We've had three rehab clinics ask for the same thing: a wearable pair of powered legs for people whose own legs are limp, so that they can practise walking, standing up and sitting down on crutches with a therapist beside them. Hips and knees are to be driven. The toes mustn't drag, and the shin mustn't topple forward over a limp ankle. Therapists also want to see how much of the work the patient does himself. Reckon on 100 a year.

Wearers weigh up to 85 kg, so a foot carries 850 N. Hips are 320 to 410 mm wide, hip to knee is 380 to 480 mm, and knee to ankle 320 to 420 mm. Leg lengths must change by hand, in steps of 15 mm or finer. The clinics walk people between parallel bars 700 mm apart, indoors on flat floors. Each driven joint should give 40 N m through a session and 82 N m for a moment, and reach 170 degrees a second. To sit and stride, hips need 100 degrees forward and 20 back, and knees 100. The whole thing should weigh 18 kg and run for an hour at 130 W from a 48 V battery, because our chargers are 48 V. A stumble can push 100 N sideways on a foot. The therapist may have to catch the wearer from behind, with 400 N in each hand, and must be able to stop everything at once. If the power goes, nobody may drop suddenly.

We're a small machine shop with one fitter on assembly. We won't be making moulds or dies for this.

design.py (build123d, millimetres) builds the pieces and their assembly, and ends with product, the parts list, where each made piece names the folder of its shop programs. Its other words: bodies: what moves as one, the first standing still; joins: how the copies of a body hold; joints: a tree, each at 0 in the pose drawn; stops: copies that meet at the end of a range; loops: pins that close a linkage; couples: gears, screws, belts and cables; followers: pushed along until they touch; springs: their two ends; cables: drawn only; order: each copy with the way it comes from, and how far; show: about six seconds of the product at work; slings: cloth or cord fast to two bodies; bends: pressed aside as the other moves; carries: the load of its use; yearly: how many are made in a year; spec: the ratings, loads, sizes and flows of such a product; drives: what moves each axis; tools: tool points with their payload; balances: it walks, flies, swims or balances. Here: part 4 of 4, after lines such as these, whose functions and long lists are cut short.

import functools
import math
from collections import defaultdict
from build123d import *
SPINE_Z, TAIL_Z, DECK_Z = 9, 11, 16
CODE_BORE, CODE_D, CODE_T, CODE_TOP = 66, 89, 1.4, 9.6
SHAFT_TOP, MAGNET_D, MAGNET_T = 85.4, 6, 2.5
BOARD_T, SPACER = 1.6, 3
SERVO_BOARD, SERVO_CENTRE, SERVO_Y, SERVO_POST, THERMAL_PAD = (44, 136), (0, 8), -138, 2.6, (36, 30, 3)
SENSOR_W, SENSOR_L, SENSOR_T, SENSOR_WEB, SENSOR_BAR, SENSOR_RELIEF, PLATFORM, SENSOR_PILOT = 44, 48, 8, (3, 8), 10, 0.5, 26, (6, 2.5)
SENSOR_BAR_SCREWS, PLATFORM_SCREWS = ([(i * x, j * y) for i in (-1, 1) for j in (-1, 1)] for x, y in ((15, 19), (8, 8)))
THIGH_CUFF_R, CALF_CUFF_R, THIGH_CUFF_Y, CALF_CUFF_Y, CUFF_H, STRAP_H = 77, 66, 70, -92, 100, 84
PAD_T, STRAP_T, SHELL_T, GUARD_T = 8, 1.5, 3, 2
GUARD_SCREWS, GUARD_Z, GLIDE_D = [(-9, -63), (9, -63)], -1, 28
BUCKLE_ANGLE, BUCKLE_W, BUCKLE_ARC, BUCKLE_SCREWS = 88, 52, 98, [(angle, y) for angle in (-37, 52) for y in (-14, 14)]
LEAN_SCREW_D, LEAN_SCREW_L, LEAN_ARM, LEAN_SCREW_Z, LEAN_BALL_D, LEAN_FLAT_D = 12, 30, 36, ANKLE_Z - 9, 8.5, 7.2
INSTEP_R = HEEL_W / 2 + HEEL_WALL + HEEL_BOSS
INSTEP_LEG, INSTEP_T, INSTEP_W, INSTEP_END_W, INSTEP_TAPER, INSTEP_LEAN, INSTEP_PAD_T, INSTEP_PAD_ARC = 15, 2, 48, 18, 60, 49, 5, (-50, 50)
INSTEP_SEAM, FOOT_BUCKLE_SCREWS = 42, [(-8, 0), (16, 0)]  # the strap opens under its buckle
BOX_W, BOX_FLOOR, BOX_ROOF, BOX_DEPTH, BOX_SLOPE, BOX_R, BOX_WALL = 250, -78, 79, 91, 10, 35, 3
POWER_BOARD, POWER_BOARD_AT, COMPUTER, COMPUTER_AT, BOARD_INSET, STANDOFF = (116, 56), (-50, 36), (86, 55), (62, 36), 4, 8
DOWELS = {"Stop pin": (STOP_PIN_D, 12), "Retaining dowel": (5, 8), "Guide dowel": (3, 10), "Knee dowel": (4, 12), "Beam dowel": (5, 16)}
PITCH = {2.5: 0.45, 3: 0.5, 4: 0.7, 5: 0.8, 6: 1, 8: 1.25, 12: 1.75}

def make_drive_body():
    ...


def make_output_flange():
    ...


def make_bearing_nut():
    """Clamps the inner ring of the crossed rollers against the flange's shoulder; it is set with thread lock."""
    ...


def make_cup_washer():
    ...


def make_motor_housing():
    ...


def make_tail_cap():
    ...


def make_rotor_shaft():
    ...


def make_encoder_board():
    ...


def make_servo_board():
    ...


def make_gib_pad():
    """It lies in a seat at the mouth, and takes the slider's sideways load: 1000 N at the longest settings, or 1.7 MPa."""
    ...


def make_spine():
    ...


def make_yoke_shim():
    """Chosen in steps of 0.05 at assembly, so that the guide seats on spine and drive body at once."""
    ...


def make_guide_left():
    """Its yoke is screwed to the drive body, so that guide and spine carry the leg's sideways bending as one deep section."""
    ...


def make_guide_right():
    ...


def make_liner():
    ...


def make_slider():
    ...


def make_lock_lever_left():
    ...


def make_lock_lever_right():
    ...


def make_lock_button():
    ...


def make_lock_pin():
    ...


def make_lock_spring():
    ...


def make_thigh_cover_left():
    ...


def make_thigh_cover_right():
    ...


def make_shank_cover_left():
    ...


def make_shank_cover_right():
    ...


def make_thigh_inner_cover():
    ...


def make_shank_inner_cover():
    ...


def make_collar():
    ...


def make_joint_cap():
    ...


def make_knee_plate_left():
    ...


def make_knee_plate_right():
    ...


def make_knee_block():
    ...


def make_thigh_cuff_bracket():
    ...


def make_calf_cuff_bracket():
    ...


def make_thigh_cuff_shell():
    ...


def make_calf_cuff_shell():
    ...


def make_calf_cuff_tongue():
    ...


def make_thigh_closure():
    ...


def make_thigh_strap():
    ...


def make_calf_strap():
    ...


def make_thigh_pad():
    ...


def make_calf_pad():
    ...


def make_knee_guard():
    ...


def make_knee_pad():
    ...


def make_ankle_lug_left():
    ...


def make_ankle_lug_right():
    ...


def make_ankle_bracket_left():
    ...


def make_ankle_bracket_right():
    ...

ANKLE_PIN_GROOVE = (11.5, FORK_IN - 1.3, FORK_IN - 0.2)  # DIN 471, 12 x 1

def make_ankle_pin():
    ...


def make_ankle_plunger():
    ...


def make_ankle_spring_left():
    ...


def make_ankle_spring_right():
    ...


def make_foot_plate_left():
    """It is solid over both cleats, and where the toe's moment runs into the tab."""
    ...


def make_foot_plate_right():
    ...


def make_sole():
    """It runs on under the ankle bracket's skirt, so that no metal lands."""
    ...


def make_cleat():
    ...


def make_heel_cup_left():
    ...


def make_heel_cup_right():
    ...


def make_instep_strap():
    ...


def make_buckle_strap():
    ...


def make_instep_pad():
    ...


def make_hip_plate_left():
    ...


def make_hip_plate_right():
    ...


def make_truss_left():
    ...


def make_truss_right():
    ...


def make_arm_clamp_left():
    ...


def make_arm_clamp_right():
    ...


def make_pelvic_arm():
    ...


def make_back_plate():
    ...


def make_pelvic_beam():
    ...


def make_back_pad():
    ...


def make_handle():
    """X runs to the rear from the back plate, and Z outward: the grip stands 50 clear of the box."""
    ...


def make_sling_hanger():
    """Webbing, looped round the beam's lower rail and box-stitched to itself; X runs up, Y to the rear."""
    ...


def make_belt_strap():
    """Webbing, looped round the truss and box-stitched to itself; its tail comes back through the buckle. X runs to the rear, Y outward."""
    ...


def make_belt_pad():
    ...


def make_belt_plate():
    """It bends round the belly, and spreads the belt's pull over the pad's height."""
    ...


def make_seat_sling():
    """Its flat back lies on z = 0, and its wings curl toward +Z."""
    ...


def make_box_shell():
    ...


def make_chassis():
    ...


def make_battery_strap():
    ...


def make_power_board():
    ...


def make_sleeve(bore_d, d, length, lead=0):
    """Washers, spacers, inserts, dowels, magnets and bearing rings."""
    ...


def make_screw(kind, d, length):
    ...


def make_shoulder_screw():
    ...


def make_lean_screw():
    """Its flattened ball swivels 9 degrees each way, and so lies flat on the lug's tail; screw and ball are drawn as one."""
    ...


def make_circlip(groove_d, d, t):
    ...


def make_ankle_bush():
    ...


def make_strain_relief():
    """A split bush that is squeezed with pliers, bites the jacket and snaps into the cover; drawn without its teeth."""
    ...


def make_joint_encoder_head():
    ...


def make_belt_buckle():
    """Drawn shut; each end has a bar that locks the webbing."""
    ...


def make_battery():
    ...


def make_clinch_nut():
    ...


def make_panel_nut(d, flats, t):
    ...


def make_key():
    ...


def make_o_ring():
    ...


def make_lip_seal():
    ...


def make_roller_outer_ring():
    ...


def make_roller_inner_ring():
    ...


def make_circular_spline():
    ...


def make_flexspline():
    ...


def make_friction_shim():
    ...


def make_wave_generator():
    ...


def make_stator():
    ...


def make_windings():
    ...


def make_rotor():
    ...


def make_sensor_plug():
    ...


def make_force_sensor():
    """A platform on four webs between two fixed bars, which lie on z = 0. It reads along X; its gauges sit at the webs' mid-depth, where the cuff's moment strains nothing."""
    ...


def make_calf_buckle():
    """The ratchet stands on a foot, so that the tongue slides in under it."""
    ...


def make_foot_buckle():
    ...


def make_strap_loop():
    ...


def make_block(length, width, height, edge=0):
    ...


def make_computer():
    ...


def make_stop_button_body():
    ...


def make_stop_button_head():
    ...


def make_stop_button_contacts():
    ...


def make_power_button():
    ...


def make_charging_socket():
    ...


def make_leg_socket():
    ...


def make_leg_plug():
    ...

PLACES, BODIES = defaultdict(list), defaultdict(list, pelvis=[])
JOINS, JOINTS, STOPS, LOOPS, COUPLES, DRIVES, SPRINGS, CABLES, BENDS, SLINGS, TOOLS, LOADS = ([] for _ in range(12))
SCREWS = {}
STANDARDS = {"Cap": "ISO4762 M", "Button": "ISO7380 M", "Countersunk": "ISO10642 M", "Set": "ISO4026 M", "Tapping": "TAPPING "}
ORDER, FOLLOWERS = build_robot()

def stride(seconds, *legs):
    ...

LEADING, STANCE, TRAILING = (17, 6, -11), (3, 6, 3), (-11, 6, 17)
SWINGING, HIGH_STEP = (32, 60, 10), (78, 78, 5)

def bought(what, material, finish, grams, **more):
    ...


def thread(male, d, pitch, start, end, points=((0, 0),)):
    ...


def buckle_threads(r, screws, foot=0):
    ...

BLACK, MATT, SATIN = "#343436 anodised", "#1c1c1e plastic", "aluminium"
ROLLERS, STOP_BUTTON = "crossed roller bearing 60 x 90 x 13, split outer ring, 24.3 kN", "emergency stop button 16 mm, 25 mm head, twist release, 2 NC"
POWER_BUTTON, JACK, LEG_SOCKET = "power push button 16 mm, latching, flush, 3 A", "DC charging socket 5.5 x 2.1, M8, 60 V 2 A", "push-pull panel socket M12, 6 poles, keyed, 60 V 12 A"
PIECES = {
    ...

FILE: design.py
    "Joint encoder ring": bought("magnetic code ring for an absolute encoder, 89 x 66 x 1.4", "stainless steel 430", "blackened steel", 22),
    "Joint encoder head": bought("read head of an absolute magnetic ring encoder, 14 bit, PWM, 3.3 V, with lead and plug", "potted pa6", "black plastic", 4),
    "Ankle circlip": bought("shaft circlip DIN 471 12 x 1, groove 11.5 x 1.1", "spring steel", "blackened steel", 0.5, flexible=True),
    "Lip seal": bought("radial shaft seal 68 x 80 x 6", "rubber NBR", "black rubber", 12),
    "O-ring": {"bought": "ORING 70x1.5"},
    "Encoder magnet": {"bought": "MAGNET 6x2.5"},  # magnetised across its diameter
    "Encoder spacer": bought("round spacer M2.5 x 3, bore 2.7, outside 5, nylon", "pa6", "white plastic", 0.1),
    "Shaft key": bought("parallel key DIN 6885 A 3 x 3 x 8", "steel C45", "steel", 0.5),
    "Shaft washer": bought("large washer M3, 12 x 1, zinc steel", "steel", "zinc steel", 0.8),
    "Guard spacer": bought("aluminium round spacer M4 x 12, plain, outside 8", "aluminium", SATIN, 1.2),
    "Knee glide": bought("self-adhesive felt glide 28 x 1", "felt", MATT, 0.2),
    "Belt buckle": bought("quick-release belt buckle for 38 mm webbing, adjustable at both ends, 9 kN", "aluminium 7075", BLACK, 75),
    "Width washer": {"bought": "ISO7089 M6", "finish": "blackened steel"},
    **{name: {"bought": f"ISO2338 {d}x{length}"} for name, (d, length) in DOWELS.items()},
    "Lever pivot": bought("shoulder screw 6 x 12, M5, ISO 7379, 12.9", "alloy steel 12.9", "blackened steel", 6.4, threads=thread(True, 5, 0.8, -2.4, -9.5)),
    "Ankle bush": bought("flanged composite bush 12 x 14 x 9, flange 20", "mild steel strip with sintered bronze and PTFE lining", "tin-plated steel", 4),
    "Strap insert": {"bought": "INSERT M4x6"},
    "Standoff": {"bought": "STANDOFF M3x8"},
    "Clinch nut": {"bought": "CLINCH M3"},
    "Lean screw": bought("ball-ended thrust screw M12 x 30, headless, hardened flattened ball, with nylon patch", "alloy steel 12.9", "blackened steel", 20,
                         threads=thread(True, LEAN_SCREW_D, PITCH[LEAN_SCREW_D], 1.2, LEAN_SCREW_L)),
    "Force sensor": bought("strain gauge platform force sensor 1000 N, moment compensated to 40 N m, safe overload 2000 N, 48 x 44 x 8, with socket", "aluminium 7075", BLACK, 36,
                           threads=thread(False, 4, PITCH[4], -SENSOR_T, -SENSOR_RELIEF, PLATFORM_SCREWS)),
    "Sensor plug": bought("miniature keyed plug, 4 poles, moulded on the sensor's lead", "pa6", "black plastic", 0.2),
    "Thermal pad": bought("self-adhesive thermal pad 36 x 30 x 3", "soft acrylic rubber gap filler", "grey rubber", 7),
    "Strain relief": bought("strain relief bushing, split, hole 14, round cord 7", "pa6", "black plastic", 1, flexible=True),
    "Calf buckle": bought("ratchet buckle with ladder strap, 50 mm", "pa6", "#3c3c3e plastic", 45, threads=buckle_threads(CALF_CUFF_R + SHELL_T, BUCKLE_SCREWS, SHELL_T)),
    "Foot buckle": bought("ratchet buckle with ladder strap, 22 mm", "pa6", MATT, 12, threads=buckle_threads(INSTEP_R + INSTEP_T, FOOT_BUCKLE_SCREWS)),
    "Strap loop": bought("webbing slide 38 mm", "acetal", "#3c3c3e plastic", 2),
    "Battery": bought("lithium-ion battery 48 V 4 Ah, 192 Wh, 25 A, with protection board, thermistor, switch and charging sockets", "lithium-ion cells", "blue plastic", 1050),
    "Battery foam": bought("self-adhesive foam strip 120 x 25 x 3", "foam", MATT, 1),
    "Computer": bought("single-board computer 86 x 55 with CAN and Wi-Fi, 5 V 4 W", "FR4", "green", 45),
    "Tilt sensor": bought("inertial tilt sensor, self-adhesive, 3.3 V", "abs", "orange plastic", 10),
    "Emergency stop body": bought(STOP_BUTTON, "pa6", "black plastic", 5, threads=thread(True, 16, 1, -9.5, -0.5)),
    "Emergency stop head": bought(STOP_BUTTON, "pa6", "#a8202c plastic", 5),
    "Emergency stop nut": bought(STOP_BUTTON, "pa6", "grey plastic", 1.5, threads=thread(False, 16, 1, -BOX_WALL - 4, -BOX_WALL)),
    "Emergency stop contacts": bought(STOP_BUTTON, "pa6", "grey plastic", 5),
    "Power button": bought(POWER_BUTTON, "stainless steel 304", "stainless steel", 16, threads=thread(True, 16, 1, 0, -15)),
    "Power button nut": bought(POWER_BUTTON, "nickel brass", "nickel", 2.4, threads=thread(False, 16, 1, -BOX_WALL, -BOX_WALL - 3)),
    "Charging socket": bought(JACK, "pa6", "black plastic", 3, threads=thread(True, 8, 1, 0, -8)),
    "Charging socket nut": bought(JACK, "nickel brass", "nickel", 1, threads=thread(False, 8, 1, -BOX_WALL, -BOX_WALL - 3)),
    "Leg socket": bought(LEG_SOCKET, "brass", "blackened steel", 9, threads=thread(True, 12, 1, 0, -14)),
    "Leg socket nut": bought(LEG_SOCKET, "brass", "nickel", 1.4, threads=thread(False, 12, 1, -BOX_WALL, -BOX_WALL - 3)),
    "Leg plug": bought("push-pull cable plug, angled, 6 poles, keyed, 60 V 12 A, with cable grip", "brass", "blackened steel", 16),
    **{name: {"bought": f"{STANDARDS[kind]}{d}x{length}", "finish": "blackened steel"} for name, (kind, d, length) in SCREWS.items()},
}


def copies(piece, shape):
    return [place * shape for place in PLACES[piece]]


if __name__ == "__main__":
    assembly = Compound(children=[
        *copies("Back plate", make_back_plate()),  # Back plate
        *copies("Pelvic beam", make_pelvic_beam()),  # Pelvic beam
        *copies("Pelvic arm", make_pelvic_arm()),  # Pelvic arm
        *copies("Spine", make_spine()),  # Spine
        *copies("Knee block", make_knee_block()),  # Knee block
        *copies("Calf cuff bracket", make_calf_cuff_bracket()),  # Calf cuff bracket
        *copies("Truss left", make_truss_left()),  # Truss left
        *copies("Truss right", make_truss_right()),  # Truss right
        *copies("Arm clamp left", make_arm_clamp_left()),  # Arm clamp left
        *copies("Arm clamp right", make_arm_clamp_right()),  # Arm clamp right
        *copies("Hip plate left", make_hip_plate_left()),  # Hip plate left
        *copies("Hip plate right", make_hip_plate_right()),  # Hip plate right
        *copies("Knee plate left", make_knee_plate_left()),  # Knee plate left
        *copies("Knee plate right", make_knee_plate_right()),  # Knee plate right
        *copies("Guide left", make_guide_left()),  # Guide left
        *copies("Guide right", make_guide_right()),  # Guide right
        *copies("Thigh cuff bracket", make_thigh_cuff_bracket()),  # Thigh cuff bracket
        *copies("Ankle lug left", make_ankle_lug_left()),  # Ankle lug left
        *copies("Ankle lug right", make_ankle_lug_right()),  # Ankle lug right
        *copies("Ankle bracket left", make_ankle_bracket_left()),  # Ankle bracket left
        *copies("Ankle bracket right", make_ankle_bracket_right()),  # Ankle bracket right
        *copies("Foot plate left", make_foot_plate_left()),  # Foot plate left
        *copies("Foot plate right", make_foot_plate_right()),  # Foot plate right
        *copies("Slider", make_slider()),  # Slider
        *copies("Knee guard", make_knee_guard()),  # Knee guard
        *copies("Drive body", make_drive_body()),  # Drive body
        *copies("Motor housing", make_motor_housing()),  # Motor housing
        *copies("Tail cap", make_tail_cap()),  # Tail cap
        *copies("Lock lever left", make_lock_lever_left()),  # Lock lever left
        *copies("Lock lever right", make_lock_lever_right()),  # Lock lever right
        *copies("Joint cap", make_joint_cap()),  # Joint cap
        *copies("Output flange", make_output_flange()),  # Output flange
        *copies("Bearing nut", make_bearing_nut()),  # Bearing nut
        *copies("Yoke shim", make_yoke_shim()),  # Yoke shim
        *copies("Lock button", make_lock_button()),  # Lock button
        *copies("Chassis", make_chassis()),  # Chassis
        *copies("Battery strap", make_battery_strap()),  # Battery strap
        *copies("Rotor shaft", make_rotor_shaft()),  # Rotor shaft
        *copies("Cup washer", make_cup_washer()),  # Cup washer
        *copies("Lock pin", make_lock_pin()),  # Lock pin
        *copies("Ankle pin", make_ankle_pin()),  # Ankle pin
        *copies("Handle", make_handle()),  # Handle
        *copies("Lock spring", make_lock_spring()),  # Lock spring
        *copies("Ankle spring left", make_ankle_spring_left()),  # Ankle spring left
        *copies("Ankle spring right", make_ankle_spring_right()),  # Ankle spring right
        *copies("Liner", make_liner()),  # Liner
        *copies("Gib pad", make_gib_pad()),  # Gib pad
        *copies("Ankle plunger", make_ankle_plunger()),  # Ankle plunger
        *copies("Thigh cover left", make_thigh_cover_left()),  # Thigh cover left
        *copies("Thigh cover right", make_thigh_cover_right()),  # Thigh cover right
        *copies("Shank cover left", make_shank_cover_left()),  # Shank cover left
        *copies("Shank cover right", make_shank_cover_right()),  # Shank cover right
        *copies("Box shell", make_box_shell()),  # Box shell
        *copies("Collar", make_collar()),  # Collar
        *copies("Heel cup left", make_heel_cup_left()),  # Heel cup left
        *copies("Heel cup right", make_heel_cup_right()),  # Heel cup right
        *copies("Thigh inner cover", make_thigh_inner_cover()),  # Thigh inner cover
        *copies("Shank inner cover", make_shank_inner_cover()),  # Shank inner cover
        *copies("Thigh cuff shell", make_thigh_cuff_shell()),  # Thigh cuff shell
        *copies("Calf cuff shell", make_calf_cuff_shell()),  # Calf cuff shell
        *copies("Calf cuff tongue", make_calf_cuff_tongue()),  # Calf cuff tongue
        *copies("Instep strap", make_instep_strap()),  # Instep strap
        *copies("Buckle strap", make_buckle_strap()),  # Buckle strap
        *copies("Thigh strap", make_thigh_strap()),  # Thigh strap
        *copies("Thigh closure", make_thigh_closure()),  # Thigh closure
        *copies("Calf strap", make_calf_strap()),  # Calf strap
        *copies("Sling hanger", make_sling_hanger()),  # Sling hanger
        *copies("Seat sling", make_seat_sling()),  # Seat sling
        *copies("Belt strap", make_belt_strap()),  # Belt strap
        *copies("Belt pad", make_belt_pad()),  # Belt pad
        *copies("Belt plate", make_belt_plate()),  # Belt plate
        *copies("Thigh pad", make_thigh_pad()),  # Thigh pad
        *copies("Calf pad", make_calf_pad()),  # Calf pad
        *copies("Knee pad", make_knee_pad()),  # Knee pad
        *copies("Instep pad", make_instep_pad()),  # Instep pad
        *copies("Back pad", make_back_pad()),  # Back pad
        *copies("Sole", make_sole()),  # Sole
        *copies("Cleat", make_cleat()),  # Cleat
        *copies("Servo board", make_servo_board()),  # Servo board
        *copies("Encoder board", make_encoder_board()),  # Encoder board
        *copies("Power board", make_power_board()),  # Power board
        *copies("Motor stator", make_stator()),  # Motor stator
        *copies("Motor windings", make_windings()),  # Motor windings
        *copies("Motor rotor", make_rotor()),  # Motor rotor
        *copies("Circular spline", make_circular_spline()),  # Circular spline
        *copies("Flexspline", make_flexspline()),  # Flexspline
        *copies("Wave generator", make_wave_generator()),  # Wave generator
        *copies("Friction shim", make_friction_shim()),  # Friction shim
        *copies("Output bearing outer ring", make_roller_outer_ring()),  # Output bearing outer ring
        *copies("Output bearing inner ring", make_roller_inner_ring()),  # Output bearing inner ring
        *copies("Front bearing outer ring", make_sleeve(16.3, 24, 6, 0.3)),  # Front bearing outer ring
        *copies("Front bearing inner ring", make_sleeve(12, 15.8, 6, 0.3)),  # Front bearing inner ring
        *copies("Tail bearing outer ring", make_sleeve(13.4, 19, 5, 0.3)),  # Tail bearing outer ring
        *copies("Tail bearing inner ring", make_sleeve(10, 12.9, 5, 0.3)),  # Tail bearing inner ring
        *copies("Joint encoder ring", make_sleeve(CODE_BORE, CODE_D, CODE_T)),  # Joint encoder ring
        *copies("Joint encoder head", make_joint_encoder_head()),  # Joint encoder head
        *copies("Ankle circlip", make_circlip(ANKLE_PIN_GROOVE[0], 15.1, 1)),  # Ankle circlip
        *copies("Lip seal", make_lip_seal()),  # Lip seal
        *copies("O-ring", make_o_ring()),  # O-ring
        *copies("Encoder magnet", make_sleeve(0, MAGNET_D, MAGNET_T, 0.2)),  # Encoder magnet
        *copies("Encoder spacer", make_sleeve(2.7, 5, SPACER)),  # Encoder spacer
        *copies("Shaft key", make_key()),  # Shaft key
        *copies("Shaft washer", make_sleeve(3.2, 12, 1)),  # Shaft washer
        *copies("Guard spacer", make_sleeve(4.3, 8, TAIL_Z - GUARD_Z)),  # Guard spacer
        *copies("Knee glide", make_sleeve(0, GLIDE_D, -GUARD_Z)),  # Knee glide
        *copies("Belt buckle", make_belt_buckle()),  # Belt buckle
        *copies("Width washer", make_sleeve(6.4, 12, 1.6)),  # Width washer
        *copies("Stop pin", make_sleeve(0, *DOWELS["Stop pin"], 0.4)),  # Stop pin
        *copies("Retaining dowel", make_sleeve(0, *DOWELS["Retaining dowel"], 0.4)),  # Retaining dowel
        *copies("Guide dowel", make_sleeve(0, *DOWELS["Guide dowel"], 0.4)),  # Guide dowel
        *copies("Knee dowel", make_sleeve(0, *DOWELS["Knee dowel"], 0.4)),  # Knee dowel
        *copies("Beam dowel", make_sleeve(0, *DOWELS["Beam dowel"], 0.4)),  # Beam dowel
        *copies("Lever pivot", make_shoulder_screw()),  # Lever pivot
        *copies("Ankle bush", make_ankle_bush()),  # Ankle bush
        *copies("Lean screw", make_lean_screw()),  # Lean screw
        *copies("Strap insert", make_sleeve(4, 5, -6)),  # Strap insert
        *copies("Standoff", make_sleeve(3, 4.2, STANDOFF)),  # Standoff
        *copies("Clinch nut", make_clinch_nut()),  # Clinch nut
        *copies("Force sensor", make_force_sensor()),  # Force sensor
        *copies("Sensor plug", make_sensor_plug()),  # Sensor plug
        *copies("Thermal pad", make_block(*THERMAL_PAD)),  # Thermal pad
        *copies("Strain relief", make_strain_relief()),  # Strain relief
        *copies("Calf buckle", make_calf_buckle()),  # Calf buckle
        *copies("Foot buckle", make_foot_buckle()),  # Foot buckle
        *copies("Strap loop", make_strap_loop()),  # Strap loop
        *copies("Battery", make_battery()),  # Battery
        *copies("Battery foam", make_block(120, 25, 3)),  # Battery foam
        *copies("Computer", make_computer()),  # Computer
        *copies("Tilt sensor", make_block(24, 24, 10, 1)),  # Tilt sensor
        *copies("Emergency stop body", make_stop_button_body()),  # Emergency stop body
        *copies("Emergency stop head", make_stop_button_head()),  # Emergency stop head
        *copies("Emergency stop nut", make_panel_nut(16, 19, 4)),  # Emergency stop nut
        *copies("Emergency stop contacts", make_stop_button_contacts()),  # Emergency stop contacts
        *copies("Power button", make_power_button()),  # Power button
        *copies("Power button nut", make_panel_nut(16, 18, 3)),  # Power button nut
        *copies("Charging socket", make_charging_socket()),  # Charging socket
        *copies("Charging socket nut", make_panel_nut(8, 11, 3)),  # Charging socket nut
        *copies("Leg socket", make_leg_socket()),  # Leg socket
        *copies("Leg socket nut", make_panel_nut(12, 14, 3)),  # Leg socket nut
        *copies("Leg plug", make_leg_plug()),  # Leg plug
        *copies("Cap screw M6x20 with thread lock", make_screw("Cap", 6, 20)),  # Cap screw M6x20 with thread lock
        *copies("Cap screw M3x8 with thread lock", make_screw("Cap", 3, 8)),  # Cap screw M3x8 with thread lock
        *copies("Button screw M2.5x8 with nylon patch", make_screw("Button", 2.5, 8)),  # Button screw M2.5x8 with nylon patch
        *copies("Set screw M3x4 with thread lock", make_screw("Set", 3, 4)),  # Set screw M3x4 with thread lock
        *copies("Button screw M3x8 with nylon patch", make_screw("Button", 3, 8)),  # Button screw M3x8 with nylon patch
        *copies("Cap screw M4x10 with thread lock", make_screw("Cap", 4, 10)),  # Cap screw M4x10 with thread lock
        *copies("Cap screw M3x12 with thread lock", make_screw("Cap", 3, 12)),  # Cap screw M3x12 with thread lock
        *copies("Cap screw M3x14 with thread lock", make_screw("Cap", 3, 14)),  # Cap screw M3x14 with thread lock
        *copies("Cap screw M3x10 with thread lock", make_screw("Cap", 3, 10)),  # Cap screw M3x10 with thread lock
        *copies("Set screw M4x4 with nylon tip and thread lock", make_screw("Set", 4, 4)),  # Set screw M4x4 with nylon tip and thread lock
        *copies("Button screw M3x6 with nylon patch", make_screw("Button", 3, 6)),  # Button screw M3x6 with nylon patch
        *copies("Tapping screw 2.9x9.5", make_screw("Tapping", 2.9, 9.5)),  # Tapping screw 2.9x9.5
        *copies("Countersunk screw M4x12 with thread lock", make_screw("Countersunk", 4, 12)),  # Countersunk screw M4x12 with thread lock
        *copies("Button screw M4x8 with nylon patch", make_screw("Button", 4, 8)),  # Button screw M4x8 with nylon patch
        *copies("Countersunk screw M4x10 with thread lock", make_screw("Countersunk", 4, 10)),  # Countersunk screw M4x10 with thread lock
        *copies("Button screw M4x10 with nylon patch", make_screw("Button", 4, 10)),  # Button screw M4x10 with nylon patch
        *copies("Button screw M4x12 with nylon patch", make_screw("Button", 4, 12)),  # Button screw M4x12 with nylon patch
        *copies("Countersunk screw M5x20 with thread lock", make_screw("Countersunk", 5, 20)),  # Countersunk screw M5x20 with thread lock
        *copies("Button screw M4x18 with nylon patch", make_screw("Button", 4, 18)),  # Button screw M4x18 with nylon patch
        *copies("Button screw M5x20 with nylon patch", make_screw("Button", 5, 20)),  # Button screw M5x20 with nylon patch
        *copies("Cap screw M5x16 with thread lock", make_screw("Cap", 5, 16)),  # Cap screw M5x16 with thread lock
        *copies("Set screw M5x5 with thread lock", make_screw("Set", 5, 5)),  # Set screw M5x5 with thread lock
        *copies("Cap screw M5x10 with thread lock", make_screw("Cap", 5, 10)),  # Cap screw M5x10 with thread lock
        *copies("Cap screw M4x40 with thread lock", make_screw("Cap", 4, 40)),  # Cap screw M4x40 with thread lock
        *copies("Cap screw M5x12 with thread lock", make_screw("Cap", 5, 12)),  # Cap screw M5x12 with thread lock
        *copies("Cap screw M6x12 with thread lock", make_screw("Cap", 6, 12)),  # Cap screw M6x12 with thread lock
    ])

product = {
    "name": "Lower limb rehabilitation exoskeleton",
    "yearly": 100,
    "pieces": PIECES,
    "bodies": BODIES,
    "joins": JOINS,
    "joints": JOINTS,
    "stops": STOPS,
    "loops": LOOPS,
    "couples": COUPLES,
    "followers": FOLLOWERS,
    "springs": SPRINGS,
    "bends": BENDS,
    "slings": SLINGS,
    "drives": DRIVES,
    # Held straight out, a loaded leg asks 70 N m of the hip, and 87 at the longest settings: the gait lifts it with the knee bent. To rise, the wearer helps with his crutches.
    "tools": TOOLS,
    "balances": True,  # it walks; the wearer keeps the balance on crutches
    # 48 V, 15 A: battery (switched by the power button, charged through the side socket) - 20 A fuse - soft-start transistors - DC stop relay - an 8 A fuse for each leg - leg sockets.
    # 12 V, 1 A: converter on the power board with a fuse of its own, for the five relays' coils and the servo boards' controllers. 5 V, 1 A: converter on the power board, for the computer.
    # Each leg cable carries 48 V and its return (0.75 mm2; the controller holds a leg to 7.5 A), 12 V, the stop line and CAN to the hip's servo board; the knee loop takes them on to the knee's, which terminates the bus.
    # Each servo board drives its motor (three phases, 5.5 A rated, 11 A peak) and reads the motor's encoder (SPI), the joint's absolute encoder (PWM) and its own link's force sensor.
    # The tilt sensor is plugged into the computer. There are no holding brakes and no fans.
    # One contact of the emergency stop drops the stop relay and breaks the stop line, and the other shuts off the transistors; before each start the computer sees that both have opened.
    # A relay on each servo board shorts the windings through 0.15 ohm a phase. The stop line feeds its coil, and a transistor breaks it under 33 V of motor rail (fuse, flat battery), whatever the controller does.
    # That damps and doesn't hold: a knee under 75 N m sinks at about 18 degrees a second, with the gear's friction.
    "cables": CABLES,
    "order": ORDER,
    "show": [stride(0.6, LEADING, TRAILING), stride(0.8, STANCE, SWINGING), stride(0.8, TRAILING, LEADING), stride(0.8, SWINGING, STANCE), stride(0.7, HIGH_STEP, STANCE), stride(0.9, LEADING, TRAILING),
             stride(0.8, STANCE, SWINGING), stride(0.7, STANCE, HIGH_STEP), stride(0.9, TRAILING, LEADING)],
    "carries": [{"on": ["Foot plate left-1", "Foot plate right-1"], "newtons": 850}],
    "spec": {"grams": 18000, "volts": 48, "watts": 130, "run_hours": 1, "loads": LOADS},
}
